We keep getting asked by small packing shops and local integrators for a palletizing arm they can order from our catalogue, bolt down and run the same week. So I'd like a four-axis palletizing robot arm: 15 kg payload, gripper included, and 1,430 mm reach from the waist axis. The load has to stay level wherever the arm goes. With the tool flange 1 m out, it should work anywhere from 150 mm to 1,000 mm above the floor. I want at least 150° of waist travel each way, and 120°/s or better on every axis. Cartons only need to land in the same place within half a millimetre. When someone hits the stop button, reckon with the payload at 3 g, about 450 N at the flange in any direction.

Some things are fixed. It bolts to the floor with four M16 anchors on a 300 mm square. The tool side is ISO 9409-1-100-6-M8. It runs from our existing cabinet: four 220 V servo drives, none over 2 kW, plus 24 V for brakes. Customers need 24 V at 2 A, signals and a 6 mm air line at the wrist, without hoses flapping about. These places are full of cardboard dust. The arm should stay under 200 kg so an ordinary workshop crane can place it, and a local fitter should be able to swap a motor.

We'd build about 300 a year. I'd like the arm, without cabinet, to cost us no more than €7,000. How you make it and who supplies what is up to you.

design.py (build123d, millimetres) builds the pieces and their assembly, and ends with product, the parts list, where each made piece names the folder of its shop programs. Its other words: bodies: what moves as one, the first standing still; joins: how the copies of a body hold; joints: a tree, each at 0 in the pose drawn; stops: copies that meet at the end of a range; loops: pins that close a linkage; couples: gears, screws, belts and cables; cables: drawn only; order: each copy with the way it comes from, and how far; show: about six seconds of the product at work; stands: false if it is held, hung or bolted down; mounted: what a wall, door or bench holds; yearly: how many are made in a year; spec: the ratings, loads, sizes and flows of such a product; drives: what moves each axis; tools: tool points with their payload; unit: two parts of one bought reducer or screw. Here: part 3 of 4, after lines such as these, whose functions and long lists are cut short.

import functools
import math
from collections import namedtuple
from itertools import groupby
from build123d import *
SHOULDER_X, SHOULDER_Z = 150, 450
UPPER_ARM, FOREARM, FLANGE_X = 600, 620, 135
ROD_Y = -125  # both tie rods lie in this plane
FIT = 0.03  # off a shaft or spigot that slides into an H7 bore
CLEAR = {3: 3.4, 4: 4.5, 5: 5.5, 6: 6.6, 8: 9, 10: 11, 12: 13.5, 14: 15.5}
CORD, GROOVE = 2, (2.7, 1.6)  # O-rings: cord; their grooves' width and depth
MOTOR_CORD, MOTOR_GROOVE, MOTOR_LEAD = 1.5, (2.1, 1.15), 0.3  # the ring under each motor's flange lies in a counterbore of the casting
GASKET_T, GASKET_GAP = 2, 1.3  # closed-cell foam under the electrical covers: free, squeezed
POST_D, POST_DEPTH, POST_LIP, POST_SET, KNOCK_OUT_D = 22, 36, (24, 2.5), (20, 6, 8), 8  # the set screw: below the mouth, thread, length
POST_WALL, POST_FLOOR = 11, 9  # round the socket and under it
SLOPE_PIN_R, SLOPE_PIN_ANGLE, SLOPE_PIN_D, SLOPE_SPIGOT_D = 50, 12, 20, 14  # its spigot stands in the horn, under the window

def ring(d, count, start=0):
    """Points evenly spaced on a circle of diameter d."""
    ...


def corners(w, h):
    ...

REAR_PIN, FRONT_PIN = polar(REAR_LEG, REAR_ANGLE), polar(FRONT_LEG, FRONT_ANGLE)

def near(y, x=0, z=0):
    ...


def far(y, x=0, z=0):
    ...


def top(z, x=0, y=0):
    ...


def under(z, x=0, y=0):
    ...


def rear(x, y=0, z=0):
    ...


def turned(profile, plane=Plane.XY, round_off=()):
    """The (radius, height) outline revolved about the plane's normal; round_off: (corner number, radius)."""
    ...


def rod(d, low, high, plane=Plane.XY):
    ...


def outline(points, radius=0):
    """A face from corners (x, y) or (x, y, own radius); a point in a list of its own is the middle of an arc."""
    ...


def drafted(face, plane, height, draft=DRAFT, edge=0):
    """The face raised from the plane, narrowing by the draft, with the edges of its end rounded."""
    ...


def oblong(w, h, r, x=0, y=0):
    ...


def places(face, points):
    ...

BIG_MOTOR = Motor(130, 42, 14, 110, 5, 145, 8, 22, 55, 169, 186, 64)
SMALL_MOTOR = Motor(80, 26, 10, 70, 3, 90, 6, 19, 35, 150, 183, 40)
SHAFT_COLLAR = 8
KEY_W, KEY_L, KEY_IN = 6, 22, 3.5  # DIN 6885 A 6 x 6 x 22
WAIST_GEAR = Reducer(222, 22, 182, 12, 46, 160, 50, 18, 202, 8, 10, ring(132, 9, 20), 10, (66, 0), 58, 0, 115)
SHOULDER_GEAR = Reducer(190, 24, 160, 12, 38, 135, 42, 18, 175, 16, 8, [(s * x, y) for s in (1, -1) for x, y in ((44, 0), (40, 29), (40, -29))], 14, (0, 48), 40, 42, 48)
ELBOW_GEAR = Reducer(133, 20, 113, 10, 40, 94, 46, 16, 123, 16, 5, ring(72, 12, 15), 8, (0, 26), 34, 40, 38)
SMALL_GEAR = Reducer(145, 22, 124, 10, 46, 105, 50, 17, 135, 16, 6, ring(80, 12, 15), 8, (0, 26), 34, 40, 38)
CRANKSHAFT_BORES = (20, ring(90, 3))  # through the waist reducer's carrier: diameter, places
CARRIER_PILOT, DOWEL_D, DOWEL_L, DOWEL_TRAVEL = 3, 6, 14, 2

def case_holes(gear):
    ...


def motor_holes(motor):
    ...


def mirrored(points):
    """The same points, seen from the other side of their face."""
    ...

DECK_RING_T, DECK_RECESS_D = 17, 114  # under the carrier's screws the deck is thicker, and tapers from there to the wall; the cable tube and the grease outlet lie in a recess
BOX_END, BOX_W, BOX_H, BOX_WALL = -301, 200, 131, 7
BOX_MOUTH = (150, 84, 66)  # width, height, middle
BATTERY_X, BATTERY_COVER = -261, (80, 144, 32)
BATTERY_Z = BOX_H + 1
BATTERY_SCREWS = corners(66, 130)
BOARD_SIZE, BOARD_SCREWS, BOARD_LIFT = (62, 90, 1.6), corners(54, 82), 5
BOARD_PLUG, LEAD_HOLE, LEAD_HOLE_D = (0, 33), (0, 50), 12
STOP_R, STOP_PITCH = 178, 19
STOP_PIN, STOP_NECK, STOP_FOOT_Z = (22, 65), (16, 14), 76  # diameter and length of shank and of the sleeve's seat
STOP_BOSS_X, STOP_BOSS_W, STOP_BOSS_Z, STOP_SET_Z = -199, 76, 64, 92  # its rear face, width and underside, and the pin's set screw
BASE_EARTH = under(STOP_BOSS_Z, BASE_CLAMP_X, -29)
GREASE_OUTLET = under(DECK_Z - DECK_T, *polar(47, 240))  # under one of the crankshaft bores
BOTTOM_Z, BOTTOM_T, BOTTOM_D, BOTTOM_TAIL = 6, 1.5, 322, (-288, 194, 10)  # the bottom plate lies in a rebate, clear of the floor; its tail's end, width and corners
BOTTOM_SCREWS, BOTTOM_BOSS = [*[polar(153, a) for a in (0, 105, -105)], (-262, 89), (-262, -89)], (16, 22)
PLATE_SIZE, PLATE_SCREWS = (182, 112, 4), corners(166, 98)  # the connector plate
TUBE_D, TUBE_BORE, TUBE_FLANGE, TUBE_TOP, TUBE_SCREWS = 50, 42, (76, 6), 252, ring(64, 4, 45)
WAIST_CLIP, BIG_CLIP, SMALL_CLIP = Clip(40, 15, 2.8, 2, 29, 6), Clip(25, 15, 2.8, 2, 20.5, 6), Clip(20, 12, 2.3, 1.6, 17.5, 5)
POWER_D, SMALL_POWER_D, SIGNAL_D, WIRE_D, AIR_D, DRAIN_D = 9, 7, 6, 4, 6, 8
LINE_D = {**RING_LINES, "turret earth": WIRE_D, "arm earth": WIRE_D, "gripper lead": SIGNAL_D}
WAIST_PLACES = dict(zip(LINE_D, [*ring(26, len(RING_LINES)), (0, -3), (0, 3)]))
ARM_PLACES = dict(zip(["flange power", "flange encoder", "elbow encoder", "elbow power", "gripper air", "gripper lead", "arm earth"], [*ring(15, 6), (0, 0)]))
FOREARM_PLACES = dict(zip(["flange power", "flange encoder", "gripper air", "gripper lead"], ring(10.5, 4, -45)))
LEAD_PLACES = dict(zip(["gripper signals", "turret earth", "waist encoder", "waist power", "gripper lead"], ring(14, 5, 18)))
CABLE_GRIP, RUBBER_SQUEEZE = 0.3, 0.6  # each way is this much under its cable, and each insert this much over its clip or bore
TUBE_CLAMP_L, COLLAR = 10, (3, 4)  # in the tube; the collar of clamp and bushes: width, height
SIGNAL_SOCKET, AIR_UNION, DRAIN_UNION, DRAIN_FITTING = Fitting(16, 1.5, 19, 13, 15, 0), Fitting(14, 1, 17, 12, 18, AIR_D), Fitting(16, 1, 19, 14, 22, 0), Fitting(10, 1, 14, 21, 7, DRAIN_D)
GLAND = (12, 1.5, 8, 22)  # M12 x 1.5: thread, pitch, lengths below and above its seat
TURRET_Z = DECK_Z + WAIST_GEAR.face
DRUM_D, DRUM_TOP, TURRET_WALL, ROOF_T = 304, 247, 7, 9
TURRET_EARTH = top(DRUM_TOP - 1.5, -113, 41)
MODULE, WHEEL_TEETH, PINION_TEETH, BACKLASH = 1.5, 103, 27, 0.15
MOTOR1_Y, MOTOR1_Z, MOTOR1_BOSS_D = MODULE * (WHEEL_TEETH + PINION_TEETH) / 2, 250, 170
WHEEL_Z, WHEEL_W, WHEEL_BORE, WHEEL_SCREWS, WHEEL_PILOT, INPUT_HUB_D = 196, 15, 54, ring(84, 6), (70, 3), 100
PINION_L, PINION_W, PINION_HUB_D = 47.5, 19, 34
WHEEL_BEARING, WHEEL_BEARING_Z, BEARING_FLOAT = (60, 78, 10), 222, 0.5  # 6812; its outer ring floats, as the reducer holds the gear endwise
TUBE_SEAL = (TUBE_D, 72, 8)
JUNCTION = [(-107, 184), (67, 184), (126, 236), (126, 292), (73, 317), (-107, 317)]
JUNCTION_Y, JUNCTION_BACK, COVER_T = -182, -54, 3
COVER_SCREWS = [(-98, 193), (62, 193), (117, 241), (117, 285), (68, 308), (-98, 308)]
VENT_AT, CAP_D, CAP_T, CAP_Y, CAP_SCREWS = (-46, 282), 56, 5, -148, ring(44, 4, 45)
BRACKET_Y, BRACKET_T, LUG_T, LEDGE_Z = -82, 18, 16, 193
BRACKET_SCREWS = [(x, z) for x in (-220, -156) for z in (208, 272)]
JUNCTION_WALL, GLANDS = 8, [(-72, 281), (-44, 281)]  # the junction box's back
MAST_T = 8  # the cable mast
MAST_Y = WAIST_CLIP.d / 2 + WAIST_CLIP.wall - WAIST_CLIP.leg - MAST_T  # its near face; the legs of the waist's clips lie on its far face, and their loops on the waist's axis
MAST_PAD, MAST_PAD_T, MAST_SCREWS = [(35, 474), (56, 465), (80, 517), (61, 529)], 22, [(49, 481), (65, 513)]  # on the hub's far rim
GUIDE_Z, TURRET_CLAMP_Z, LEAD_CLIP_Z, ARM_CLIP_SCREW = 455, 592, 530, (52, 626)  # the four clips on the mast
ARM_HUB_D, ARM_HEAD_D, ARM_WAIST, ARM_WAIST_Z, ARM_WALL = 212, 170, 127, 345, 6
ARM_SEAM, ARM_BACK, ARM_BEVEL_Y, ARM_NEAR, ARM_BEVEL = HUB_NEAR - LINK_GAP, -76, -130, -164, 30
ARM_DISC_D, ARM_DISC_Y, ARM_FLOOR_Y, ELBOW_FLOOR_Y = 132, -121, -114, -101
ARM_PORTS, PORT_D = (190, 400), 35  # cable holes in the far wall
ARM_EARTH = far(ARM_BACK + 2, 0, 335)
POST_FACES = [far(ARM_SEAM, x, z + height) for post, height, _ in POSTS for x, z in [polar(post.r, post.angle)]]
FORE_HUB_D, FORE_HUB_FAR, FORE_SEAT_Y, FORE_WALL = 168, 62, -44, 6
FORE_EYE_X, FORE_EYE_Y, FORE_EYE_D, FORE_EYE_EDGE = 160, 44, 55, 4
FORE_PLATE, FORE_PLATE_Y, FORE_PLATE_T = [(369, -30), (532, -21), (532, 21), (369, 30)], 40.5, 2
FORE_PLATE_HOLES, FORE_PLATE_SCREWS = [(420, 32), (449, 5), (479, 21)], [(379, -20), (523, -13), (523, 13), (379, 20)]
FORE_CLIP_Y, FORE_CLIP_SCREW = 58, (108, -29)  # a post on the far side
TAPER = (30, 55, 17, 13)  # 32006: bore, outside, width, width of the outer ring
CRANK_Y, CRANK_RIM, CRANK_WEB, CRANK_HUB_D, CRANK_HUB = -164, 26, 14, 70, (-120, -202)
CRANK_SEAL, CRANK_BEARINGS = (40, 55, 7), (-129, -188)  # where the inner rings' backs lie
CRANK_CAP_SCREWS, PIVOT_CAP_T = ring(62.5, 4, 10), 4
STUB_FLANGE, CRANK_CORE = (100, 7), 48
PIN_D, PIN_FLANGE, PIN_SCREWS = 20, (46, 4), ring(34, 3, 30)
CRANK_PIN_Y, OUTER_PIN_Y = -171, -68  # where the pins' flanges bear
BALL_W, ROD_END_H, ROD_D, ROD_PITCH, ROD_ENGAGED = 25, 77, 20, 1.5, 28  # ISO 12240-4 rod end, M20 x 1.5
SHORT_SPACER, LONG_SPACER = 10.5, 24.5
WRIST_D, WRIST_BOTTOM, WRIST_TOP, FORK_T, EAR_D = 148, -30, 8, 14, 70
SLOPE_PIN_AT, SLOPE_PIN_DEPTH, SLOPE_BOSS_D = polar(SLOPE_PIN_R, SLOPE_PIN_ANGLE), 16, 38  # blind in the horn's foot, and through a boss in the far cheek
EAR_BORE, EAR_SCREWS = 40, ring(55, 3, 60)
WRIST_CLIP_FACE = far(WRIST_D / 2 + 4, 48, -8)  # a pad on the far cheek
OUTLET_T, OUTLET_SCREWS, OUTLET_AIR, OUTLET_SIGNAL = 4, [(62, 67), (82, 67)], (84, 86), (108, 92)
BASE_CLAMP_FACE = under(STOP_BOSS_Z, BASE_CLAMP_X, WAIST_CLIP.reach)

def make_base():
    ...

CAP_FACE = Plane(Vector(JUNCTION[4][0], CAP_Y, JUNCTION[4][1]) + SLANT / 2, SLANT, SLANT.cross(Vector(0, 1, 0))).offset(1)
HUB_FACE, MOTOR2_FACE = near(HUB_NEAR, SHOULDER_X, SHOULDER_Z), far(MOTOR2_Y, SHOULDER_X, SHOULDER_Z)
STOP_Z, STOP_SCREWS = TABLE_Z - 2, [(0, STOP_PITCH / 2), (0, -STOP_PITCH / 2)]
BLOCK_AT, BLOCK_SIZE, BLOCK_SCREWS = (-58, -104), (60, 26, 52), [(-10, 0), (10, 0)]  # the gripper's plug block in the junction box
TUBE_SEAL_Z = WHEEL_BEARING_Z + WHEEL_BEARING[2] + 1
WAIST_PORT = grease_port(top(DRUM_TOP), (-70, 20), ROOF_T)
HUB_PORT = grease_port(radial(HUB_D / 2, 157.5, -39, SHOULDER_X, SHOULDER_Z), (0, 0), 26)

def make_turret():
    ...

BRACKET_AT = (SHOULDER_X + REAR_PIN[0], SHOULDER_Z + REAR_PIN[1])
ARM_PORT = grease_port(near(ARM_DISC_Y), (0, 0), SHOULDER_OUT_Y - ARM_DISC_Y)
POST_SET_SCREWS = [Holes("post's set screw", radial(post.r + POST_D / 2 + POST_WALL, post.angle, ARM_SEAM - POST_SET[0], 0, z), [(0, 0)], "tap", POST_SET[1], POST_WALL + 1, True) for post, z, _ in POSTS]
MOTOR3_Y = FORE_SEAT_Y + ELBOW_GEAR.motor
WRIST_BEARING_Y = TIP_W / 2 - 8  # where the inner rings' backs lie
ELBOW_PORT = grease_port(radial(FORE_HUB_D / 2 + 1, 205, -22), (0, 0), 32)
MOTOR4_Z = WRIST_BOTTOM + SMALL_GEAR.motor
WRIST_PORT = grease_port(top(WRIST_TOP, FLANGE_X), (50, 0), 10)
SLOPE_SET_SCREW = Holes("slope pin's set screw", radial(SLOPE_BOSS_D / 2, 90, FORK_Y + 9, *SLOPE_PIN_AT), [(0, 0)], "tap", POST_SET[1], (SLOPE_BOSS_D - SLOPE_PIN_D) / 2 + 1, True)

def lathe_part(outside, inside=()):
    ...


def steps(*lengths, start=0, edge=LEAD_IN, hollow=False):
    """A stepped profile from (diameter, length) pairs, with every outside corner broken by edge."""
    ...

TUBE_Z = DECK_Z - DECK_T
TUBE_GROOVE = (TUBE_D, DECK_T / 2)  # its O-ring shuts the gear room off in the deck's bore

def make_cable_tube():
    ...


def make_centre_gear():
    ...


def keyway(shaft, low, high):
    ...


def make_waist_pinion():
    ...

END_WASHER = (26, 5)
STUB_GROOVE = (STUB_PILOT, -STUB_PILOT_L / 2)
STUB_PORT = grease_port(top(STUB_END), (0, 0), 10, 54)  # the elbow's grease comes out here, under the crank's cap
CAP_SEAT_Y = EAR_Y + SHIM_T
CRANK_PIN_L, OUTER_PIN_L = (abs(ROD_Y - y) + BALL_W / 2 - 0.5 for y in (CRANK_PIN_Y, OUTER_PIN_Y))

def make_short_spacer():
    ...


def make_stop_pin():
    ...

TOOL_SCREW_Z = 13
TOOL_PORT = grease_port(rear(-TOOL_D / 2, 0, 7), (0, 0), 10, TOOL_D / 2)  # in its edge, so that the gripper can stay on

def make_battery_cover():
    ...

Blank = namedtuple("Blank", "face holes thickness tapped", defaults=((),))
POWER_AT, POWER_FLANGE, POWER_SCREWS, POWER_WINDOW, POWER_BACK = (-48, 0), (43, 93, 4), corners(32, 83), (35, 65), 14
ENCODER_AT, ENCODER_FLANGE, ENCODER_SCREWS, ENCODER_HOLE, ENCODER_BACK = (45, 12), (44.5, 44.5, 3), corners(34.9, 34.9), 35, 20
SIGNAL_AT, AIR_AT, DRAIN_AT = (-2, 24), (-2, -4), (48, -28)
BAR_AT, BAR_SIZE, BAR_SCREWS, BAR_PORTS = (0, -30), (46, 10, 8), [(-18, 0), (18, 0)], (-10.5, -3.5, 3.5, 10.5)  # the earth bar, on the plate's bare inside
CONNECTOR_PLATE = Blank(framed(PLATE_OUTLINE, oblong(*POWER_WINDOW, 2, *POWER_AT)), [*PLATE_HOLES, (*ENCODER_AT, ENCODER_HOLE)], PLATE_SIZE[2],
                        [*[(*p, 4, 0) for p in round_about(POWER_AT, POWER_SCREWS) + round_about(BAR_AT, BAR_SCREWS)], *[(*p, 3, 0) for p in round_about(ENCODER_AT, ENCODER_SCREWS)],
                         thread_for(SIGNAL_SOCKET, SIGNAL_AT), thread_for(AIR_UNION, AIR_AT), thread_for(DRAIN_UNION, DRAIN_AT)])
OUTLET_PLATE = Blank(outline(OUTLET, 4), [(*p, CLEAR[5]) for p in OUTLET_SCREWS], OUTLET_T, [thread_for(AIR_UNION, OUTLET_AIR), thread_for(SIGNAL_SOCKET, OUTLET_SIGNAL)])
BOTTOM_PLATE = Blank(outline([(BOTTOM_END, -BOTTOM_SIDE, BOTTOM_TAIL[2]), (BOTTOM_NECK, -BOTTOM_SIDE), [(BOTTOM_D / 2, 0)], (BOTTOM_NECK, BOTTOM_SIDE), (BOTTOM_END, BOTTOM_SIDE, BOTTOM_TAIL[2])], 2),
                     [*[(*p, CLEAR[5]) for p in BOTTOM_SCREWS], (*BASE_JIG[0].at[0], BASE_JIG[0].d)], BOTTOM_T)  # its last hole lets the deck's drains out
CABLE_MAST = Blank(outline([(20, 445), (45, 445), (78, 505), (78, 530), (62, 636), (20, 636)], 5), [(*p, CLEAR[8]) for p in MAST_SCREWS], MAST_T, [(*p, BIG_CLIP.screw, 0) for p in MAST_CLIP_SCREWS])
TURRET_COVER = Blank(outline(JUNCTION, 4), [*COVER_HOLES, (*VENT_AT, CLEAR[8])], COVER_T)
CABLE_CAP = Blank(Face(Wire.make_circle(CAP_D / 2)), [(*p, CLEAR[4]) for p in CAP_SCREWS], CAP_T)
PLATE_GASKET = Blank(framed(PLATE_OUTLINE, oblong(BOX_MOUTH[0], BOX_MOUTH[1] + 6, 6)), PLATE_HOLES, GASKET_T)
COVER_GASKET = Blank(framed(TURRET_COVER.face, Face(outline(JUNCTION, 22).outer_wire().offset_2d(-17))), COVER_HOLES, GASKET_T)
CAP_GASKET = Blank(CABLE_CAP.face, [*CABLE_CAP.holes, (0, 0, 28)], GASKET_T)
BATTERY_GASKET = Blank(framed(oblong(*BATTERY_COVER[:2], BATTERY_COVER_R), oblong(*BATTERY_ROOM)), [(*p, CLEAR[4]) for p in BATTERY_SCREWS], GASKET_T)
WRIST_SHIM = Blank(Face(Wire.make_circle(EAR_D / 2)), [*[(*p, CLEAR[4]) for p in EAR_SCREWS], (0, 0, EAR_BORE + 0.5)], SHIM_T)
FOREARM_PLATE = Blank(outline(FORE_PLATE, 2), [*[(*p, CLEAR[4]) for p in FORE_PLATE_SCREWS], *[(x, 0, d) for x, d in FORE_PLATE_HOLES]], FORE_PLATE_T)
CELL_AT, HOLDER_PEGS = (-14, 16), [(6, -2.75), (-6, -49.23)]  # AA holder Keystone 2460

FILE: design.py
BOARD = Blank(oblong(*BOARD_SIZE[:2], 2), [*[(*p, 3.2) for p in BOARD_SCREWS], *[(CELL_AT[0] + x, CELL_AT[1] + y, 2.64) for x, y in HOLDER_PEGS]], BOARD_SIZE[2])


def flat_piece(blank):
    with BuildPart() as part:
        with BuildSketch():
            add(blank.face)
            for x, y, d, *_ in (*blank.holes, *blank.tapped):
                with Locations((x, y)):
                    Circle(d / 2, mode=Mode.SUBTRACT)
        extrude(amount=blank.thickness)
    return part.part


def make_connector_plate():
    return flat_piece(CONNECTOR_PLATE)


def make_bottom_plate():
    return flat_piece(BOTTOM_PLATE)


def make_cable_mast():
    return flat_piece(CABLE_MAST)


def make_turret_cover():
    return flat_piece(TURRET_COVER)


def make_cable_cap():
    return flat_piece(CABLE_CAP)


def make_forearm_plate():
    return flat_piece(FOREARM_PLATE)


def make_outlet_plate():
    return flat_piece(OUTLET_PLATE)


def make_plate_gasket():
    return flat_piece(PLATE_GASKET)


def make_cover_gasket():
    return flat_piece(COVER_GASKET)


def make_cap_gasket():
    return flat_piece(CAP_GASKET)


def make_battery_gasket():
    return flat_piece(BATTERY_GASKET)


def make_shim():
    return flat_piece(WRIST_SHIM)


def make_battery_board():
    return flat_piece(BOARD)


# ================================================================ bought parts
MOTOR_PLUG_Z, SMALL_PLUGS = 104, ((128, 22, 13), (168, 18, 11))  # the small motor's plugs: place, width, height
SHAFT_THREAD = 16


def motor_rooms(m):
    """Stator, brake and encoder rooms as (diameter, from, to)."""
    d = 2 * m.notch * math.sqrt(2) - 10
    return (d, 18, m.body - 60), (d - 8, m.body - 54, m.body - 20), (0.6 * d, m.body - 14, m.length - 8)


def motor_housing(m):
    half, n = m.square / 2, m.notch
    with BuildPart() as part:
        with BuildSketch():
            RectangleRounded(m.square, m.square, m.flange - (0 if m is BIG_MOTOR else 2))
            with Locations(*motor_holes(m)):
                Circle(CLEAR[m.screw] / 2, mode=Mode.SUBTRACT)
        extrude(amount=m.flange)
        with BuildSketch(top(m.flange)) as section:
            Rectangle(m.square, 2 * n)
            Rectangle(2 * n, m.square)
            fillet(section.vertices().filter_by(lambda v: max(abs(v.X), abs(v.Y)) > half - 1), 3)
        extrude(amount=(m.body if m is BIG_MOTOR else m.length) - m.flange)
        r = (m.pilot - FIT) / 2
        add(turned([(0, -m.pilot_h), (r - 0.3, -m.pilot_h), (r, 0.3 - m.pilot_h), (r, 0), (0, 0)]))
        if m is BIG_MOTOR:
            with BuildSketch(top(m.flange + 6)):  # the flutes of its extruded body
                with PolarLocations(half + 0.5, 4):
                    with Locations((0, n - 11), (0, 11 - n)):
                        Circle(2)
            extrude(amount=m.body - m.flange, mode=Mode.SUBTRACT)
            add(turned([(0, m.body), (56, m.body), (55, m.length), (0, m.length)], round_off=[(2, 3)]))  # encoder cap
            add([rod(d, 0, h, top(m.body, *p)) for p in ring(112, 4, 45) for d, h in ((13, 8), (7, 12))])  # its lugs and screws
            add([drafted(oblong(52, 52, 4), far(half - 2, 0, MOTOR_PLUG_Z), 22, 4), drafted(oblong(38, 38, 4), far(half + 20, 0, MOTOR_PLUG_Z), 12, 4)])  # plug box
            add([rod(5, 0, h, far(half + 15, x, MOTOR_PLUG_Z + z)) for side, h in ((42, 8), (27, 20)) for x, z in corners(side, side)])  # its screws
            add([rod(20, half + 32, half + 40, far(0, 0, MOTOR_PLUG_Z)), rod(25, half + 40, half + 53, far(0, 0, MOTOR_PLUG_Z)), rod(15, 20, 34, under(MOTOR_PLUG_Z, 0, half + 10))])  # power and encoder plugs
        else:
            add([drafted(oblong(w, w, 3), far(half - 1, 0, z), h + 1, 0) for z, w, h in SMALL_PLUGS])
        add([rod(*room) for room in motor_rooms(m)], mode=Mode.SUBTRACT)
        add([rod(m.shaft + 6.06, -m.pilot_h, 18), rod(m.shaft - 3.94, 18, m.length - 9)], mode=Mode.SUBTRACT)
    return part.part


def motor_insert(m, k):
    """The stator (0), the brake (1) or the encoder (2), each filling its room round the rotor."""
    d, low, high = motor_rooms(m)[k]
    with BuildPart() as part:
        add(rod(d, low + 2, high))
        add(rod(m.rotor + 1.5 if k == 0 else m.shaft - 3, low, high), mode=Mode.SUBTRACT)
        if k:
            add(rod(0.7 * d + 1, low + 7.5, low + 12.5), mode=Mode.SUBTRACT)
    return part.part


def key_place(m):
    return Pos(m.shaft / 2 - KEY_IN, 0, 3 + KEY_L / 2 - m.shaft_length)


def motor_rotor(m):
    (_, low, high), *others = motor_rooms(m)
    with BuildPart() as part:
        add(lathe_part(steps((m.shaft - FIT / 2, m.shaft_length - SHAFT_COLLAR), (m.shaft + 6, SHAFT_COLLAR + low + 0.05), (m.rotor, high - low - 0.1), (m.shaft - 4, m.length - 12 - high), start=-m.shaft_length)))
        add([rod(0.7 * d, z + 8, z + 12) for d, z, _ in others])  # brake disc and code disc
        add([make_key().moved(key_place(m)), rod(6, -m.shaft_length, SHAFT_THREAD - m.shaft_length)], mode=Mode.SUBTRACT)
    return part.part


def make_key():
    with BuildPart() as part:
        with BuildSketch(Plane.YZ):
            SlotOverall(KEY_L, KEY_W, rotation=90)
        extrude(amount=KEY_W)
    return part.part


def reducer_case(g):
    r, bore, mid, (w, deep) = (g.spigot - FIT) / 2, g.carrier / 2 + 0.03, -g.spigot_h / 2, GROOVE
    with BuildPart() as part:
        add(turned([(bore, -g.spigot_h), (r - 1, -g.spigot_h), (r, 1 - g.spigot_h), (r, mid - w / 2), (r - deep, mid - w / 2), (r - deep, mid + w / 2), (r, mid + w / 2), (r, 0), (g.d / 2, 0), (g.d / 2, g.flange),
                    (r - 1, g.flange), (r - 1, g.nose - 1), (r - 2, g.nose), (bore, g.nose), (bore, g.flange), (bore - 5, g.flange), (bore - 5, 2), (bore, 2)]))
        add([rod(CLEAR[g.screw], 0, g.flange, top(0, *p)) for p in case_holes(g)], mode=Mode.SUBTRACT)
    return part.part


def output_depth(g):
    return 2 * g.output_screw


def reducer_carrier(g):
    r, seal, (w, deep) = (g.carrier - FIT) / 2, g.seal / 2, GROOVE
    neck = (TUBE_D + 0.1) / 2 if g is WAIST_GEAR else g.bore / 2 - 5
    face = [(seal + w / 2, g.face), (seal + w / 2, g.face - deep), (seal - w / 2, g.face - deep), (seal - w / 2, g.face)]
    with BuildPart() as part:
        add(turned([(g.bore / 2, -g.back), (r - 3, -g.back), (r - 3, -g.spigot_h), (r, -g.spigot_h), (r, 1.97), (r - 5, 1.97), (r - 5, g.flange + 0.03), (r, g.flange + 0.03), (r, g.face - 0.5), (r - 0.5, g.face),
                    *face, (neck + 1, g.face), (neck, g.face - 1), (neck, 20), (g.bore / 2, 20)]))
        add([rod(g.output_screw, -output_depth(g), 0, top(g.face, *p)) for p in g.outputs], mode=Mode.SUBTRACT)
        add(rod(DOWEL_D, -DOWEL_L / 2, 0, top(g.face, *g.dowel)), mode=Mode.SUBTRACT)
        if g is WAIST_GEAR:
            add([rod(CRANKSHAFT_BORES[0], -g.back, g.face, top(0, *p)) for p in CRANKSHAFT_BORES[1]], mode=Mode.SUBTRACT)
    return part.part


INPUT_END = 29  # where an input gear ends, and its screw bears


def input_gear(g, m):
    """The reducer's own input gear: keyed on the motor's shaft, and drawn onto its end by a screw."""
    mouth, floor = SHAFT_COLLAR + 1 - g.motor, m.shaft_length - g.motor
    with BuildPart() as part:
        add(lathe_part(steps((g.bore - 1, 19 - mouth), (g.bore - 11, INPUT_END - 19), start=mouth)))
        add([rod(m.shaft, mouth, floor), keyway(m.shaft, mouth, floor), rod(CLEAR[6], floor, INPUT_END)], mode=Mode.SUBTRACT)
    return part.part


def make_waist_input():
    """The hollow reducer's input sleeve, with the flange for the centre gear."""
    face = TURRET_Z - WHEEL_Z
    with BuildPart() as part:
        add(lathe_part(steps((WHEEL_PILOT[0] - FIT, WHEEL_PILOT[1]), (INPUT_HUB_D, 12), (WHEEL_BORE + 12, -WAIST_GEAR.back - face - 12.05), (WAIST_GEAR.bore - 0.06, WAIST_GEAR.back + 19), start=face - WHEEL_PILOT[1])))
        add([rod(TUBE_D + 2, face - 5, 20), *[rod(6, face, face + 12, top(0, *p)) for p in WHEEL_SCREWS]], mode=Mode.SUBTRACT)
    return part.part


def make_taper_outer_ring():
    with BuildPart() as part:
        add(turned([(22.1, 0), (TAPER[1] / 2 - 1, 0), (TAPER[1] / 2, 1), (TAPER[1] / 2, TAPER[3]), (25.8, TAPER[3])]))
    return part.part


def make_taper_inner_ring():
    with BuildPart() as part:
        add(turned([(TAPER[0] / 2, 0), (18.5, 0), (18.5, 2), (22.63, 2), (25.76, TAPER[3]), (21, TAPER[3] + 1), (21, TAPER[2]), (TAPER[0] / 2 + 1, TAPER[2]), (TAPER[0] / 2, TAPER[2] - 1)]))
    return part.part


def ball_bearing_ring(size, outer):
    bore, d, w = size
    mid = (bore + d) / 4
    with BuildPart() as part:
        add(lathe_part(steps((d, w), edge=0.3), [[(mid + 1.5, 0), (mid + 1.5, w)]]) if outer else lathe_part([(mid - 1.5, 0), (mid - 1.5, w)], [steps((bore, w), edge=0.3, hollow=True)]))
        with Locations((0, 0, w / 2)):  # the row of balls
            Torus(mid, 2.5 + 0.03 * outer, mode=Mode.SUBTRACT if outer else Mode.ADD)
    return part.part


def lip_seal(size):
    shaft, d, w = size[0] / 2, size[1] / 2, size[2]
    with BuildPart() as part:
        add(turned([(d, 0), (d, w), (shaft + 1, w), (shaft + 1, 0.55 * w), (shaft - 0.3, 0.3 * w), (shaft + 1, 0.1 * w), (shaft + 2.6, 0.1 * w), (shaft + 2.6, w - 1.5), (d - 1.6, w - 1.5), (d - 1.6, 0)]))
    return part.part


def o_ring(bore, cord):
    with BuildPart() as part:
        Torus((bore + cord) / 2, cord / 2)
    return part.part


ROD_END_BALL = 34.93


def make_rod_end():
    with BuildPart() as part:
        add(turned([(0, -9), (23, -9), (23, 9), (0, 9)], far(0), [(1, 2.7), (2, 2.7)]))
        add(turned([(0, -ROD_END_H), (16.5, -ROD_END_H), (17.5, 1 - ROD_END_H), (17.5, 10 - ROD_END_H), (13.75, 14 - ROD_END_H), (13.75, -36), (9, -18), (0, -18)]))
        Box(50, 30, 200, mode=Mode.INTERSECT)  # spanner flats
        add(turned([(0, 0), (2.5, 0), (2.5, 16), (3, 18), (1.5, 20), (0, 20)], Plane.YZ.shift_origin((0, 0, -30))))  # grease nipple
        add(rod(ROD_D, -ROD_END_H, 33 - ROD_END_H), mode=Mode.SUBTRACT)
        Sphere(ROD_END_BALL / 2 + 0.03, mode=Mode.SUBTRACT)
    return part.part


def make_rod_end_ball():
    with BuildPart() as part:
        Sphere(ROD_END_BALL / 2)
        Box(ROD_END_BALL + 1, BALL_W, ROD_END_BALL + 1, mode=Mode.INTERSECT)
        add(rod(PIN_D, -BALL_W, BALL_W, far(0)), mode=Mode.SUBTRACT)
    return part.part


def thin_nut(d, flats, h):
    r, edge = flats / 2, 0.06 * flats
    with BuildPart() as part:
        with BuildSketch():
            RegularPolygon(r, 6, major_radius=False)
        extrude(amount=h)
        add(turned([(d / 2, 0), (r, 0), (1.2 * r, edge), (1.2 * r, h - edge), (r, h), (d / 2, h)]), mode=Mode.INTERSECT)
    return part.part


def washer(bore, d, t):
    with BuildPart() as part:
        add(rod(d, 0, t) - rod(bore + 0.05, 0, t))
    return part.part


def make_bearing_nut():
    with BuildPart() as part:
        add(turned([(TAPER[0] / 2, 0), (19, 0), (22.5, 2), (22.5, 7), (TAPER[0] / 2, 7)]))
        with PolarLocations(22.5, 4):
            Box(4, 5, 20, mode=Mode.SUBTRACT)
    return part.part


TAB_WASHER_T = 1.25


def make_tab_washer():
    """Its inner tab lies in the shaft's slot, and one outer tab is bent into the nut once the preload is set."""
    t, r = TAB_WASHER_T, TAPER[0] / 2
    with BuildPart() as part:
        add(rod(38, 0, t) - rod(2 * r + 0.1, 0, t))
        add(drafted(oblong(4, 5, 0, r - 0.5), top(0), t, 0))
        leaning, bent = outline([(18, 0), (19.5, 0), (24.5, 2.3), (24.5, 2.3 + t), (19.5, t), (18, t)]), outline([(18, 0), (21.9, 0), (21.9, 6), (20.6, 6), (20.6, t), (18, t)])
        add([drafted(leaning if k else bent, near(2.3), 4.6, 0).rotate(Axis.Z, 360 * k / 13) for k in range(13)])
    return part.part


HEADS = {3: (5.5, 2.5), 4: (7, 3), 5: (8.5, 4), 6: (10, 5), 8: (13, 6), 10: (16, 8), 12: (18, 10), 14: (21, 12)}  # ISO 4762: head, key


@functools.cache
def screw(standard, d, length):
    tip = [(0, -length), (0.4 * d, -length), (d / 2, 0.1 * d - length)]
    head, key, high = {"ISO4762": ([(d / 2, 0), (HEADS[d][0] / 2, 0), (HEADS[d][0] / 2, 0.9 * d), (HEADS[d][0] / 2 - 0.1 * d, d)], HEADS[d][1], d),
                       "ISO7380": ([(d / 2, 0), (0.95 * d, 0), (0.95 * d, 0.09 * d), (0.8 * d, 0.33 * d), (0.42 * d, 0.55 * d)], 0.6 * d, 0.55 * d),
                       "ISO10642": ([(d / 2, -0.62 * d), (1.12 * d, 0)], 0.6 * d, 0), "ISO4026": ([(d / 2, 0)], d / 2, 0)}[standard]
    with BuildPart() as part:
        add(turned([*tip, *head, (0, high)]))
        with BuildSketch(top(high)):
            RegularPolygon(key / 2, 6, major_radius=False)
        extrude(amount=-(0.55 if standard == "ISO4762" else 0.35) * d, mode=Mode.SUBTRACT)
    return part.part


def make_dowel():
    with BuildPart() as part:
        add(lathe_part(steps((DOWEL_D, DOWEL_L), edge=0.6)))
    return part.part


def make_standoff():
    with BuildPart() as part:
        with BuildSketch():
            RegularPolygon(2.75, 6, major_radius=False)
        extrude(amount=BOARD_LIFT)
        add(rod(3, -6, 0))
        add(rod(3, BOARD_LIFT - 4.5, BOARD_LIFT), mode=Mode.SUBTRACT)
    return part.part


def sleeve(d, length, seat):
    """Polyurethane, stretched onto its seat."""
    with BuildPart() as part:
        add(lathe_part(steps((d, length)), [steps((seat - 0.5, length), hollow=True)]))
    return part.part


EARTH_BARREL, LOCK_WASHER = (5.6, 7.5, 13.7), (5.1, 9.2, 1.2)  # diameter, from, to; DIN 127 B


def make_ring_terminal():
    d, start, end = EARTH_BARREL
    with BuildPart() as part:
        with BuildSketch():
            Circle(4.75)
            Rectangle(start + 0.6, 0.85 * d, align=(Align.MIN, Align.CENTER))
            Circle(2.65, mode=Mode.SUBTRACT)
        extrude(amount=1)
        with BuildSketch(Plane.YZ.offset(start)):
            with Locations((0, d / 2)):
                Circle(d / 2)
                Circle(d / 2 - 1, mode=Mode.SUBTRACT)
        extrude(amount=end - start)
    return part.part


def make_vent():
    with BuildPart() as part:
        add(turned([(2, -8), (4, -8), (4, 0), (7, 0), (7, 8), (2, 8)], round_off=[(4, 1.5)]))
    return part.part


def make_power_socket():
    w, h = POWER_WINDOW
    with BuildPart() as part:
        with BuildSketch():
            RectangleRounded(*POWER_FLANGE[:2], 4)
            with Locations(*POWER_SCREWS):
                Circle(CLEAR[4] / 2, mode=Mode.SUBTRACT)
        extrude(amount=POWER_FLANGE[2])
        add([drafted(oblong(w + 8, h + 8, 4), top(1), 28, 0), drafted(oblong(w - 1, h - 1, 2), under(0), POWER_BACK, 0)])
        add(drafted(oblong(w, h, 2), top(12), 17, 0), mode=Mode.SUBTRACT)
        add([rod(d, 12, 24, top(0, x, y)) for d, xs, ys in ((4, (-10, 0, 10), (-22, -12)), (2.5, (-10, 0, 10), (-1, 7)), (1.6, (-12, -4, 4, 12), (17, 23))) for x in xs for y in ys])
        add([rod(4, 12, 27, top(0, 0, s * (h / 2 - 3))) for s in (1, -1)])  # the earth contacts stand highest
        add(drafted(oblong(9, h - 10, 3, -w / 2 - 6), top(14), 15, 0))  # locking lever
    return part.part


def make_encoder_socket():
    shell, mouth, tail = 19.05, 16.55, ENCODER_HOLE / 2 - 0.5
    with BuildPart() as part:
        with BuildSketch():
            RectangleRounded(*ENCODER_FLANGE[:2], 4)
            with Locations(*ENCODER_SCREWS):
                Circle(3.73 / 2, mode=Mode.SUBTRACT)
        extrude(amount=ENCODER_FLANGE[2])
        add(turned([(0, -ENCODER_BACK), (tail, -ENCODER_BACK), (tail, ENCODER_FLANGE[2]), (shell, ENCODER_FLANGE[2]), (shell, 22), (mouth, 22), (mouth, 8), (0, 8)]))
        add([rod(1.6, 8, 18, top(0, *p)) for circle, count in ((24, 14), (14, 8), (5, 2)) for p in ring(circle, count)])
        with Locations((0, mouth - 0.5, 15)):  # its key
            Box(3, 2, 14)
    return part.part


def fitting(f):
    with BuildPart() as part:
        with BuildSketch():
            RegularPolygon(f.flats / 2, 6, major_radius=False)
        extrude(amount=4)
        add(lathe_part(steps((f.thread, f.tail + 2), (f.flats - 4, f.front - 2), start=-f.tail)))
        if f.bore:
            add([rod(f.bore - 2, -f.tail, f.front), rod(f.bore, 3, f.front)], mode=Mode.SUBTRACT)
    return part.part


def make_cable_gland():
    d, _, tail, high = GLAND
    with BuildPart() as part:
        with BuildSketch():
            RegularPolygon(7.5, 6, major_radius=False)
        extrude(amount=3.5)
        add(turned([(0, -tail), (d / 2, -tail), (d / 2, 5.5), (8.35, 5.5), (8.35, 16), (d / 2, high), (0, high)]))
        add(rod(SIGNAL_D, -tail, high), mode=Mode.SUBTRACT)
    return part.part


def make_earth_bar():
    w, d, h = BAR_SIZE
    with BuildPart() as part:
        Box(w, d, h, align=(Align.CENTER, Align.CENTER, Align.MIN))
        add([rod(CLEAR[4], 0, h, top(0, *p)) for p in BAR_SCREWS] + [rod(WIRE_D, 2, h, top(0, x)) for x in BAR_PORTS], mode=Mode.SUBTRACT)
        add([rod(5, d / 2, d / 2 + 3, far(0, x, h / 2)) for x in BAR_PORTS])  # a clamping screw for each wire
    return part.part


def make_plug_block():
    """Its four M12 sockets face the junction box's cover."""
    w, d, h = BLOCK_SIZE
    with BuildPart() as part:
        add(drafted(oblong(w, d, 2), under(0), h, 0))
        add([rod(12, 0, d / 2 + 8, near(0, x, z - h / 2)) for x, z in corners(30, 26)])
        add([rod(4, -10, 0, top(0, *p)) for p in BLOCK_SCREWS], mode=Mode.SUBTRACT)
    return part.part


def clip_eye(c):
    """Where the cables pass, from the screw's foot."""
    return Pos(-c.reach, 0, c.d / 2 + c.wall)


def cable_clip(c):
    eye = clip_eye(c).position
    with BuildPart() as part:
        with BuildSketch(Plane.XZ):
            with Locations((eye.X, eye.Z)):
                Circle(eye.Z)
            with Locations((eye.X, 0)):
                Rectangle(c.reach + c.width / 2, c.leg, align=Align.MIN)
            with Locations((eye.X, eye.Z)):
                Circle(c.d / 2, mode=Mode.SUBTRACT)
        extrude(amount=c.width / 2, both=True)
        Cylinder(c.screw / 2 + 0.2, 2 * c.leg, mode=Mode.SUBTRACT)
    return part.part


def cable_ways(lines):
    """Cuts a tight way for each line through the rubber that is being built."""
    add([rod(LINE_D[name] - CABLE_GRIP, -20, 20, top(0, *at)) for name, at in lines.items()], mode=Mode.SUBTRACT)


def clip_insert(c, lines):
    with BuildPart() as part:
        Cylinder((c.d + RUBBER_SQUEEZE) / 2, c.width)
        cable_ways(lines)
    return part.part


def make_tube_clamp():
    r, (w, h) = (TUBE_BORE + RUBBER_SQUEEZE) / 2, COLLAR
    with BuildPart() as part:
        add(turned([(0, -h), (r + w, -h), (r + w, 0), (r, 0), (r, TUBE_CLAMP_L - 2), (r - 1, TUBE_CLAMP_L), (0, TUBE_CLAMP_L)]))
        cable_ways(WAIST_PLACES)
    return part.part


def guard_bush(bore):
    r, (w, h) = bore / 2, COLLAR
    with BuildPart() as part:
        add(turned([(r - 1.5, -10), (r - 0.5, -10), (r + 0.2, -8), (r + 0.2, 0), (r + w, 0), (r + w, h), (r - 1.5, h)], round_off=[(5, 1), (6, 3)]))
    return part.part


def harness_grommet(hole, wall, lines):
    """Its origin lies in the middle of the wall."""
    r, half = hole / 2, wall / 2
    side = [(r + RUBBER_SQUEEZE / 2, half), (r + 2.5, half), (r + 2.5, half + 2.5), (0, half + 2.5)]
    with BuildPart() as part:
        add(turned([*mirrored(side[::-1]), *side], round_off=[(1, 1), (6, 1)]))
        cable_ways(lines)
    return part.part


def grommet(hole, wall, bore):
    r = hole / 2
    with BuildPart() as part:
        add(turned([(bore / 2, -wall - 2.5), (r + 1.5, -wall - 2.5), (r + 1.5, -wall), (r, -wall), (r, 0), (r + 3, 0), (r + 3, 2.5), (bore / 2, 2.5)], round_off=[(0, 1), (1, 1), (6, 1), (7, 1)]))
    return part.part


# ================================================================ where everything sits
SHOULDER, ELBOW, WRIST = Pos(SHOULDER_X, 0, SHOULDER_Z), Pos(SHOULDER_X, 0, SHOULDER_Z + UPPER_ARM), Pos(SHOULDER_X + FOREARM, 0, SHOULDER_Z + UPPER_ARM)
BRACKET = Pos(BRACKET_AT[0], 0, BRACKET_AT[1])
FLIP = Rot(180, 0, 0)
X, Y, Z = Vector(1, 0, 0), Vector(0, 1, 0), Vector(0, 0, 1)
GEARS = {"Waist": WAIST_GEAR, "Shoulder": SHOULDER_GEAR, "Elbow": ELBOW_GEAR, "Flange": SMALL_GEAR}
GEAR_KINDS = {"Waist": "Waist", "Shoulder": "Shoulder", "Elbow": "Elbow", "Flange": "Small"}
MOTORS = {"Waist": BIG_MOTOR, "Shoulder": BIG_MOTOR, "Elbow": SMALL_MOTOR, "Flange": SMALL_MOTOR}
GEAR_AT = {"Waist": under(TURRET_Z).location, "Shoulder": HUB_FACE.location, "Elbow": ELBOW * near(FORE_SEAT_Y).location, "Flange": WRIST * under(WRIST_BOTTOM, FLANGE_X).location}
MOTOR_AT = {"Waist": Pos(0, MOTOR1_Y, MOTOR1_Z) * Rot(0, 0, -90), "Shoulder": MOTOR2_FACE.location * Rot(0, 0, 180), "Elbow": ELBOW * far(MOTOR3_Y).location * Rot(0, 0, -90), "Flange": WRIST * top(MOTOR4_Z, FLANGE_X).location}
INPUT_AT = {axis: MOTOR_AT[axis] * Pos(0, 0, -GEARS[axis].motor) * FLIP for axis in ("Shoulder", "Elbow", "Flange")}
BIG, SMALL = ("Waist", "Shoulder"), ("Elbow", "Flange")
PINION_AT = MOTOR_AT["Waist"] * Pos(0, 0, -SHAFT_COLLAR - PINION_L)
IN_MESH = Rot(0, 0, (90 + 180 / WHEEL_TEETH) % (360 / WHEEL_TEETH))  # a gap of the centre gear faces the pinion
# The arm's bundle on the mast and on the forearm, the wrist's bundle, and the leads that come down the mast.
CLIP_AT = [near(MAST_Y, *ARM_CLIP_SCREW).location * Rot(0, 0, -90), ELBOW * far(FORE_CLIP_Y, *FORE_CLIP_SCREW).location * Rot(0, 0, 90), WRIST * WRIST_CLIP_FACE.location * Rot(0, 0, 90),
           far(MAST_Y + MAST_T, WAIST_CLIP.reach, LEAD_CLIP_Z).location]
# The whole harness: clamped in the base, clamped at the mast's head, and guided at its foot.
WAIST_CLIP_AT = [BASE_CLAMP_FACE.location * Rot(0, 0, -90), *[near(MAST_Y + MAST_T + WAIST_CLIP.leg, WAIST_CLIP.reach, z).location for z in (TURRET_CLAMP_Z, GUIDE_Z)]]
CLAMPS = [Plane((at * clip_eye(WAIST_CLIP)).position, side, way) for at, side, way in zip(WAIST_CLIP_AT, (Z, -X), (X, Z))]
TUBE_CLAMP = Plane((0, 0, TUBE_Z - TUBE_FLANGE[1]), -X, Z)
POST_AT = [SHOULDER * face.location for face in POST_FACES]
GLAND_AT = places(far(JUNCTION_BACK), mirrored(GLANDS))
PLATE_PORT = ELBOW * far(FORE_PLATE_Y + FORE_PLATE_T / 2, FORE_PLATE_HOLES[0][0]).location
EARTH_AT = [BASE_EARTH.location * Rot(0, 0, 180), TURRET_EARTH.location, SHOULDER * ARM_EARTH.location * Rot(0, 0, -90)]
COVER_AT, CAP_AT, BATTERY_COVER_AT = (face.offset(GASKET_GAP).location for face in (near(JUNCTION_Y), CAP_FACE, top(BATTERY_Z, BATTERY_X)))
VENT = COVER_AT * Pos(*VENT_AT, COVER_T)
TOOL_AT = GEAR_AT["Flange"] * Pos(0, 0, SMALL_GEAR.face)
STUB_AT = ELBOW * near(ELBOW_FLOOR_Y).location
PLATE_AT = rear(BOX_END - GASKET_GAP, 0, BOX_MOUTH[2]).location
PLATE_FACE, BAR = PLATE_AT * Pos(0, 0, PLATE_SIZE[2]), PLATE_AT * Pos(*BAR_AT) * FLIP
UNDER_COVER = Pos(0, 0, -(GASKET_T + GASKET_GAP) / 2)
OUTLET_AT = WRIST * Pos(0, 0, WRIST_BOTTOM - OUTLET_T)
AIR_UNION_AT, SIGNAL_SOCKET_AT = ([PLATE_FACE * Pos(*at), OUTLET_AT * Pos(*outlet) * FLIP] for at, outlet in ((AIR_AT, OUTLET_AIR), (SIGNAL_AT, OUTLET_SIGNAL)))
BOARD_AT = Pos(BATTERY_X, 0, BATTERY_Z + BOARD_LIFT)
BLOCK_TOP = Pos(*BLOCK_AT, JUNCTION[-1][1] - TURRET_WALL)
SIDES = (near, far)

# The four rod pins: bracket, crank's rear leg, crank's front leg, horn.
PIVOTS = [BRACKET, ELBOW * Pos(REAR_PIN[0], 0, REAR_PIN[1]), ELBOW * Pos(FRONT_PIN[0], 0, FRONT_PIN[1]), WRIST * Pos(FRONT_PIN[0], 0, FRONT_PIN[1])]
PIN_AT = [pivot * face.location for pivot, face in zip(PIVOTS, (far(OUTER_PIN_Y), near(CRANK_PIN_Y), near(CRANK_PIN_Y), far(OUTER_PIN_Y)))]
WASHER_AT = [pin * Pos(0, 0, -length - 0.5) * FLIP for pin, length in zip(PIN_AT, (OUTER_PIN_L, CRANK_PIN_L, CRANK_PIN_L, OUTER_PIN_L))]
SPACER_AT = [washer * Pos(0, 0, -BALL_W - length) for washer, length in zip(WASHER_AT, (SHORT_SPACER, SHORT_SPACER, SHORT_SPACER, LONG_SPACER))]
EYE_AT = [pivot * Pos(0, ROD_Y, 0) * Rot(0, angle, 0) for pivot, angle in zip(PIVOTS, (180, 0, -90, 90))]
TAPER_AT = [ELBOW * far(CRANK_BEARINGS[0] - TAPER[2]).location, ELBOW * near(CRANK_BEARINGS[1] + TAPER[2]).location, *[WRIST * side(0).offset(WRIST_BEARING_Y - TAPER[2]).location for side in SIDES]]


def frames(route, side):
    """The bundle's cross-section at each point of its route, carried along without twist."""
    last = None
    for body, at, way in route:
        way = Vector(way).normalized()
        side = (side - (way + last) * side.dot(way) / (1 + way.dot(last)) if last else side - way * side.dot(way)).normalized()
        last = way
        yield body, Plane(at, side, way)


def beside(route, a, b, side=Z):
    """One cable of a bundle that follows the route."""
    return [(body, plane.from_local_coords((a, b, 0)), plane.z_dir) for body, plane in frames(route, side)]


def straight(body, middle, way, length):
    return [(body, middle + way * s * length / 2, way) for s in (-1, 1)]


def through_clip(body, eye, way, c):
    return straight(body, eye, way, c.width)


def on_route(route, at):
    """The place of an insert or grommet, turned so that its ways take the bundle as it comes."""
    plane = min((plane for _, plane in frames(route, Z)), key=lambda plane: (plane.origin - at).length)
    return Plane(at, plane.x_dir, plane.z_dir).location


LOW_PORT, HIGH_PORT = (Vector(SHOULDER_X, ARM_BACK - ARM_WALL / 2, SHOULDER_Z + z) for z in ARM_PORTS)
ELBOW_Z = SHOULDER_Z + UPPER_ARM
CLIP_EYES = [(at * clip_eye(c)).position for at, c in zip(CLIP_AT, (BIG_CLIP, BIG_CLIP, SMALL_CLIP, BIG_CLIP))]
# Each loop is gripped at both ends, by a clip's insert or a grommet, and is longer than its joint's range pulls it.
ARM_ROUTE = [*through_clip("turret", CLIP_EYES[0], X, BIG_CLIP), ("turret", (93, 9, 692), (-0.3, 0.25, 1)), ("upper arm", (108, -6, 792), (0.8, -0.6, 0)), ("upper arm", LOW_PORT + Vector(-5, 49, 46), (0.1, 0.05, -1)),
             *straight("upper arm", LOW_PORT, -Y, 14), ("upper arm", LOW_PORT + Vector(0, -43, 44), Z), ("upper arm", HIGH_PORT + Vector(0, -43, -44), Z), *straight("upper arm", HIGH_PORT, Y, 14)]
ELBOW_ROUTE = [("upper arm", (78, 16, 876), (-0.7, 0.55, 0.45)), ("upper arm", (42, 76, 950), (0.1, 0.4, 1)), ("forearm", (SHOULDER_X + 10, 88, ELBOW_Z - 60), X), *through_clip("forearm", CLIP_EYES[1], X, BIG_CLIP)]
FOREARM_ROUTE = [("forearm", (SHOULDER_X + FORE_EYE_X + 3, 38, ELBOW_Z - 4), (0.6, -0.8, 0.1)), ("forearm", (SHOULDER_X + 240, 5, ELBOW_Z), X), ("forearm", (SHOULDER_X + 375, -4, ELBOW_Z), X),
                 *straight("forearm", PLATE_PORT.position, Y, 8), ("forearm", (SHOULDER_X + 500, 114, ELBOW_Z), X), *through_clip("wrist", CLIP_EYES[2], X, SMALL_CLIP)]
LEAD_CLAMP = Plane(CLIP_EYES[3], -X, -Z)


def each(at, points, z=0):
    return [at * Pos(*p, z) for p in points]


def set_screw(hole, wall, link=SHOULDER):
    """Its tip bears on the pin behind the wall."""
    _, d, length = POST_SET
    return ("ISO4026", d, length, [link * hole.face.offset(length - wall - FIT / 2).location])


# name: (standard, diameter, length, places). Cap screws are class 12.9; all go in with medium thread locker, and the grease plugs with sealant.
SCREWS = {
    "Waist case screw": ("ISO4762", 10, 35, each(GEAR_AT["Waist"], case_holes(WAIST_GEAR), WAIST_GEAR.flange)),
    "Waist carrier screw": ("ISO4762", 10, 35, each(GEAR_AT["Waist"], WAIST_GEAR.outputs, WAIST_GEAR.face + DECK_RING_T)),
    "Tube screw": ("ISO4762", 5, 12, places(under(TUBE_Z - TUBE_FLANGE[1]), TUBE_SCREWS)),
    "Centre gear screw": ("ISO4762", 6, 25, each(IN_MESH, WHEEL_SCREWS, WHEEL_Z + WHEEL_W)),
    "Pinion screw": ("ISO4762", 6, 16, [PINION_AT * FLIP * Pos(0, 0, END_WASHER[1])]),
    "Big motor screw": ("ISO4762", 8, 25, [p for axis in BIG for p in each(MOTOR_AT[axis], motor_holes(BIG_MOTOR), BIG_MOTOR.flange)]),
    "Small motor screw": ("ISO4762", 6, 20, [p for axis in SMALL for p in each(MOTOR_AT[axis], motor_holes(SMALL_MOTOR), SMALL_MOTOR.flange)]),
    "Shoulder input screw": ("ISO4762", 6, 30, [INPUT_AT["Shoulder"] * Pos(0, 0, INPUT_END)]),
    "Small input screw": ("ISO4762", 6, 45, [INPUT_AT[axis] * Pos(0, 0, INPUT_END) for axis in SMALL]),
    "Shoulder case screw": ("ISO4762", 8, 40, each(GEAR_AT["Shoulder"], case_holes(SHOULDER_GEAR), SHOULDER_GEAR.flange)),
    "Shoulder screw": ("ISO4762", 14, 40, places(near(ARM_DISC_Y, SHOULDER_X, SHOULDER_Z), SHOULDER_GEAR.outputs)),
    "Elbow case screw": ("ISO4762", 5, 30, each(GEAR_AT["Elbow"], case_holes(ELBOW_GEAR), ELBOW_GEAR.flange)),
    "Small case screw": ("ISO4762", 6, 35, each(GEAR_AT["Flange"], case_holes(SMALL_GEAR), SMALL_GEAR.flange)),
    "Elbow screw": ("ISO4762", 8, 30, each(STUB_AT, ELBOW_GEAR.outputs, STUB_FLANGE[1])),
    "Tool flange screw": ("ISO4762", 8, 25, each(TOOL_AT, SMALL_GEAR.outputs, TOOL_SCREW_Z)),
    "Bracket screw": ("ISO4762", 10, 30, places(near(BRACKET_Y - BRACKET_T + 1.5), BRACKET_SCREWS)),
    "Pin screw": ("ISO4762", 4, 12, [p for pin in PIN_AT for p in each(pin, PIN_SCREWS, PIN_FLANGE[1])]),
    "Pin end screw": ("ISO4762", 6, 16, [washer * Pos(0, 0, END_WASHER[1]) for washer in WASHER_AT]),
    "Crank cap screw": ("ISO4762", 3, 10, each(ELBOW * near(CRANK_HUB[1]).location, CRANK_CAP_SCREWS, PIVOT_CAP_T)),
    "Wrist cap screw": ("ISO10642", 4, 12, [p for side in SIDES for p in each(WRIST * side(0).location, EAR_SCREWS, CAP_SEAT_Y + PIVOT_CAP_T - 0.18)]),
    "Forearm plate screw": ("ISO7380", 4, 8, [p for side in SIDES for p in each(ELBOW * side(0).location, FORE_PLATE_SCREWS, FORE_PLATE_Y + FORE_PLATE_T)]),
    "Turret cover screw": ("ISO7380", 5, 12, each(COVER_AT, COVER_SCREWS, COVER_T)),
    "Cable cap screw": ("ISO7380", 4, 12, each(CAP_AT, CAP_SCREWS, CAP_T)),
    "Plug block screw": ("ISO4762", 4, 16, each(BLOCK_TOP, BLOCK_SCREWS, TURRET_WALL)),
    "Stop screw": ("ISO4762", 12, 16, places(under(STOP_Z, STOP_R), STOP_SCREWS)),
    "Stop pin screw": ("ISO4026", 6, 12, [rear(-STOP_R - (STOP_PIN[0] - FIT) / 2 - 12, 0, STOP_SET_Z).location]),
    **{f"{axis} post screw": set_screw(hole, POST_WALL) for axis, hole in zip(("Shoulder", "Elbow"), POST_SET_SCREWS)},
    "Slope pin screw": set_screw(SLOPE_SET_SCREW, (SLOPE_BOSS_D - SLOPE_PIN_D) / 2, WRIST),
    "Bottom plate screw": ("ISO7380", 5, 10, places(under(BOTTOM_Z - BOTTOM_T), BOTTOM_SCREWS)),
    "Mast screw": ("ISO4762", 8, 20, places(far(MAST_Y + MAST_T), mirrored(MAST_SCREWS))),
    "Connector plate screw": ("ISO7380", 5, 12, each(PLATE_AT, PLATE_SCREWS, PLATE_SIZE[2])),
    "Socket screw": ("ISO4762", 4, 8, each(PLATE_FACE * Pos(*POWER_AT), POWER_SCREWS, POWER_FLANGE[2])),
    "Encoder socket screw": ("ISO4762", 3, 8, each(PLATE_FACE * Pos(*ENCODER_AT), ENCODER_SCREWS, ENCODER_FLANGE[2])),
    "Earth bar screw": ("ISO4762", 4, 12, each(BAR, BAR_SCREWS, BAR_SIZE[2])),
    "Outlet plate screw": ("ISO4762", 5, 12, [place * FLIP for place in each(OUTLET_AT, OUTLET_SCREWS)]),
    "Board screw": ("ISO4762", 3, 5, each(BOARD_AT, BOARD_SCREWS, BOARD_SIZE[2])),
    "Battery cover screw": ("ISO4762", 4, 40, each(BATTERY_COVER_AT, BATTERY_SCREWS, BATTERY_COVER[2])),
    "Waist clip screw": ("ISO4762", 6, 12, [WAIST_CLIP_AT[0] * Pos(0, 0, WAIST_CLIP.leg), *[at * FLIP for at in WAIST_CLIP_AT[1:]]]),
    "Turret clip screw": ("ISO4762", 6, 8, [at * Pos(0, 0, BIG_CLIP.leg) for at in CLIP_AT[::3]]),
    "Forearm clip screw": ("ISO4762", 6, 12, [CLIP_AT[1] * Pos(0, 0, BIG_CLIP.leg)]),
    "Wrist clip screw": ("ISO4762", 5, 10, [CLIP_AT[2] * Pos(0, 0, SMALL_CLIP.leg)]),
    "Earth screw": ("ISO4762", 5, 10, [at * Pos(0, 0, 1 + LOCK_WASHER[2]) for at in EARTH_AT]),
}
GREASE_PORTS = [(Location(), WAIST_PORT), (Location(), HUB_PORT), (SHOULDER, ARM_PORT), (ELBOW, ELBOW_PORT), (STUB_AT, STUB_PORT), (WRIST, WRIST_PORT), (TOOL_AT, TOOL_PORT)]
GREASE_PLUG_AT = [link * place for link, f in GREASE_PORTS for place in places(f.face, f.at)]


def screws(name):
    *size, at = SCREWS[name]
    return [place * screw(*size) for place in at]


def copies(part, at):
    return [place * part for place in at]


# O-rings: name: (bore, cord, places)
O_RINGS = {
    **{f"{GEAR_KINDS[a]} case O-ring": (round(g.spigot - GROOVE[1] - CORD), CORD, [GEAR_AT[a] * Pos(0, 0, -g.spigot_h / 2)]) for a, g in GEARS.items()},
    **{f"{GEAR_KINDS[a]} face O-ring": (g.seal - CORD, CORD, [GEAR_AT[a] * Pos(0, 0, g.face - GROOVE[1] / 2)]) for a, g in GEARS.items()},
    **{f"{kind} motor O-ring": (MOTORS[axes[0]].pilot, MOTOR_CORD, [MOTOR_AT[a] * Pos(0, 0, -MOTOR_GROOVE[1] / 2) for a in axes]) for kind, axes in (("Big", BIG), ("Small", SMALL))},
    **{f"{kind} O-ring": (round(d - GROOVE[1] - CORD), CORD, [at * Pos(0, 0, z)]) for kind, at, (d, z) in (("Tube", Pos(0, 0, TUBE_Z), TUBE_GROOVE), ("Stub", STUB_AT, STUB_GROOVE))},
}


def o_rings(name):
    *size, at = O_RINGS[name]
    return copies(o_ring(*size), at)


if __name__ == "__main__":
    big_at, small_at = [MOTOR_AT[a] for a in BIG], [MOTOR_AT[a] for a in SMALL]
    short_spacer, rod_end, rod_nut, ball = make_short_spacer(), make_rod_end(), thin_nut(ROD_D, 30, 10), make_rod_end_ball()
    nut_at = [eye * Pos(0, 0, -ROD_END_H - 10) for eye in EYE_AT]
    assembly = Compound(children=[
        Location() * make_base(),  # Base-1
        PLATE_AT * make_connector_plate(),  # Connector plate-1
        PLATE_AT * UNDER_COVER * make_plate_gasket(),  # Plate gasket-1
        PLATE_FACE * Pos(*POWER_AT) * make_power_socket(),  # Power socket-1
        PLATE_FACE * Pos(*ENCODER_AT) * make_encoder_socket(),  # Encoder socket-1
        *copies(fitting(SIGNAL_SOCKET), SIGNAL_SOCKET_AT),  # Signal socket
        *copies(fitting(AIR_UNION), AIR_UNION_AT),  # Air union
        PLATE_FACE * Pos(*DRAIN_AT) * fitting(DRAIN_UNION),  # Drain union-1
        GREASE_OUTLET.location * fitting(DRAIN_FITTING),  # Drain fitting-1
        BAR * make_earth_bar(),  # Earth bar-1
        *copies(make_ring_terminal(), EARTH_AT),  # Earth terminal
        *copies(washer(*LOCK_WASHER), [at * Pos(0, 0, 1) for at in EARTH_AT]),  # Lock washer
        *copies(make_standoff(), places(top(BATTERY_Z, BATTERY_X), BOARD_SCREWS)),  # Standoff
        Pos(BATTERY_X, LEAD_HOLE[1], BATTERY_Z) * grommet(LEAD_HOLE_D, BATTERY_Z - BOX_H + BOX_WALL, WIRE_D),  # Lead grommet-1
        BOARD_AT * make_battery_board(),  # Battery board-1
        BATTERY_COVER_AT * make_battery_cover(),  # Battery cover-1
        BATTERY_COVER_AT * UNDER_COVER * make_battery_gasket(),  # Battery gasket-1
        Pos(-STOP_R, 0, STOP_FOOT_Z) * make_stop_pin(),  # Stop pin-1
        Pos(-STOP_R, 0, STOP_FOOT_Z + STOP_PIN[1]) * sleeve(STOP_PIN[0], STOP_NECK[1], STOP_NECK[0]),  # Stop sleeve-1
        Pos(0, 0, TUBE_Z) * make_cable_tube(),  # Cable tube-1
        Pos(0, 0, TUBE_TOP) * guard_bush(TUBE_BORE),  # Tube bush-1
        Pos(0, 0, GUIDE_Z + WAIST_CLIP.width / 2) * guard_bush(WAIST_CLIP.d),  # Guide bush-1
        TUBE_CLAMP.location * make_tube_clamp(),  # Tube clamp-1
        Pos(0, 0, BOTTOM_Z - BOTTOM_T) * make_bottom_plate(),  # Bottom plate-1
        near(MAST_Y + MAST_T).location * make_cable_mast(),  # Cable mast-1
        *copies(cable_clip(WAIST_CLIP), WAIST_CLIP_AT),  # Waist cable clip
        *copies(clip_insert(WAIST_CLIP, WAIST_PLACES), [clamp.location for clamp in CLAMPS]),  # Cable clamp
        GEAR_AT["Waist"] * reducer_case(WAIST_GEAR),  # Waist reducer case-1
        GEAR_AT["Waist"] * reducer_carrier(WAIST_GEAR),  # Waist reducer carrier-1
        IN_MESH * GEAR_AT["Waist"] * make_waist_input(),  # Waist reducer input-1
        IN_MESH * Pos(0, 0, WHEEL_Z) * make_centre_gear(),  # Centre gear-1
        Pos(0, 0, WHEEL_BEARING_Z) * ball_bearing_ring(WHEEL_BEARING, False),  # Gear bearing inner ring-1
        Pos(0, 0, WHEEL_BEARING_Z) * ball_bearing_ring(WHEEL_BEARING, True),  # Gear bearing outer ring-1
        Pos(0, 0, TUBE_SEAL_Z) * lip_seal(TUBE_SEAL),  # Tube seal-1
        PINION_AT * make_waist_pinion(),  # Waist pinion-1
        Location() * make_turret(),  # Turret-1
        COVER_AT * make_turret_cover(),  # Turret cover-1
        COVER_AT * UNDER_COVER * make_cover_gasket(),  # Cover gasket-1
        VENT * make_vent(),  # Vent-1
        VENT * Pos(0, 0, -COVER_T - 4) * thin_nut(8, 13, 4),  # Vent nut-1
        CAP_AT * make_cable_cap(),  # Cable cap-1
        CAP_AT * UNDER_COVER * make_cap_gasket(),  # Cap gasket-1
        BLOCK_TOP * make_plug_block(),  # Plug block-1
        *copies(cable_clip(BIG_CLIP), [*CLIP_AT[:2], CLIP_AT[3]]),  # Big cable clip
        *copies(clip_insert(BIG_CLIP, ARM_PLACES), [on_route(ARM_ROUTE + ELBOW_ROUTE, eye) for eye in CLIP_EYES[:2]]),  # Arm insert
        on_route(FOREARM_ROUTE, CLIP_EYES[2]) * clip_insert(SMALL_CLIP, FOREARM_PLACES),  # Wrist insert-1
        LEAD_CLAMP.location * clip_insert(BIG_CLIP, LEAD_PLACES),  # Lead insert-1
        CLIP_AT[2] * cable_clip(SMALL_CLIP),  # Small cable clip-1
        *copies(make_cable_gland(), GLAND_AT),  # Cable gland
        *copies(motor_housing(BIG_MOTOR), big_at),  # Big motor housing
        *copies(motor_insert(BIG_MOTOR, 0), big_at),  # Big motor stator
        *copies(motor_insert(BIG_MOTOR, 1), big_at),  # Big motor brake
        *copies(motor_insert(BIG_MOTOR, 2), big_at),  # Big motor encoder
        *copies(motor_rotor(BIG_MOTOR), big_at),  # Big motor rotor
        *copies(motor_housing(SMALL_MOTOR), small_at),  # Small motor housing
        *copies(motor_insert(SMALL_MOTOR, 0), small_at),  # Small motor stator
        *copies(motor_insert(SMALL_MOTOR, 1), small_at),  # Small motor brake
        *copies(motor_insert(SMALL_MOTOR, 2), small_at),  # Small motor encoder
        *copies(motor_rotor(SMALL_MOTOR), small_at),  # Small motor rotor
        *copies(make_key(), [MOTOR_AT[a] * key_place(MOTORS[a]) for a in MOTORS]),  # Key
        GEAR_AT["Shoulder"] * reducer_case(SHOULDER_GEAR),  # Shoulder reducer case-1
        GEAR_AT["Shoulder"] * reducer_carrier(SHOULDER_GEAR),  # Shoulder reducer carrier-1
        INPUT_AT["Shoulder"] * input_gear(SHOULDER_GEAR, BIG_MOTOR),  # Shoulder reducer input-1
        GEAR_AT["Elbow"] * reducer_case(ELBOW_GEAR),  # Elbow reducer case-1
        GEAR_AT["Elbow"] * reducer_carrier(ELBOW_GEAR),  # Elbow reducer carrier-1
        INPUT_AT["Elbow"] * input_gear(ELBOW_GEAR, SMALL_MOTOR),  # Elbow reducer input-1
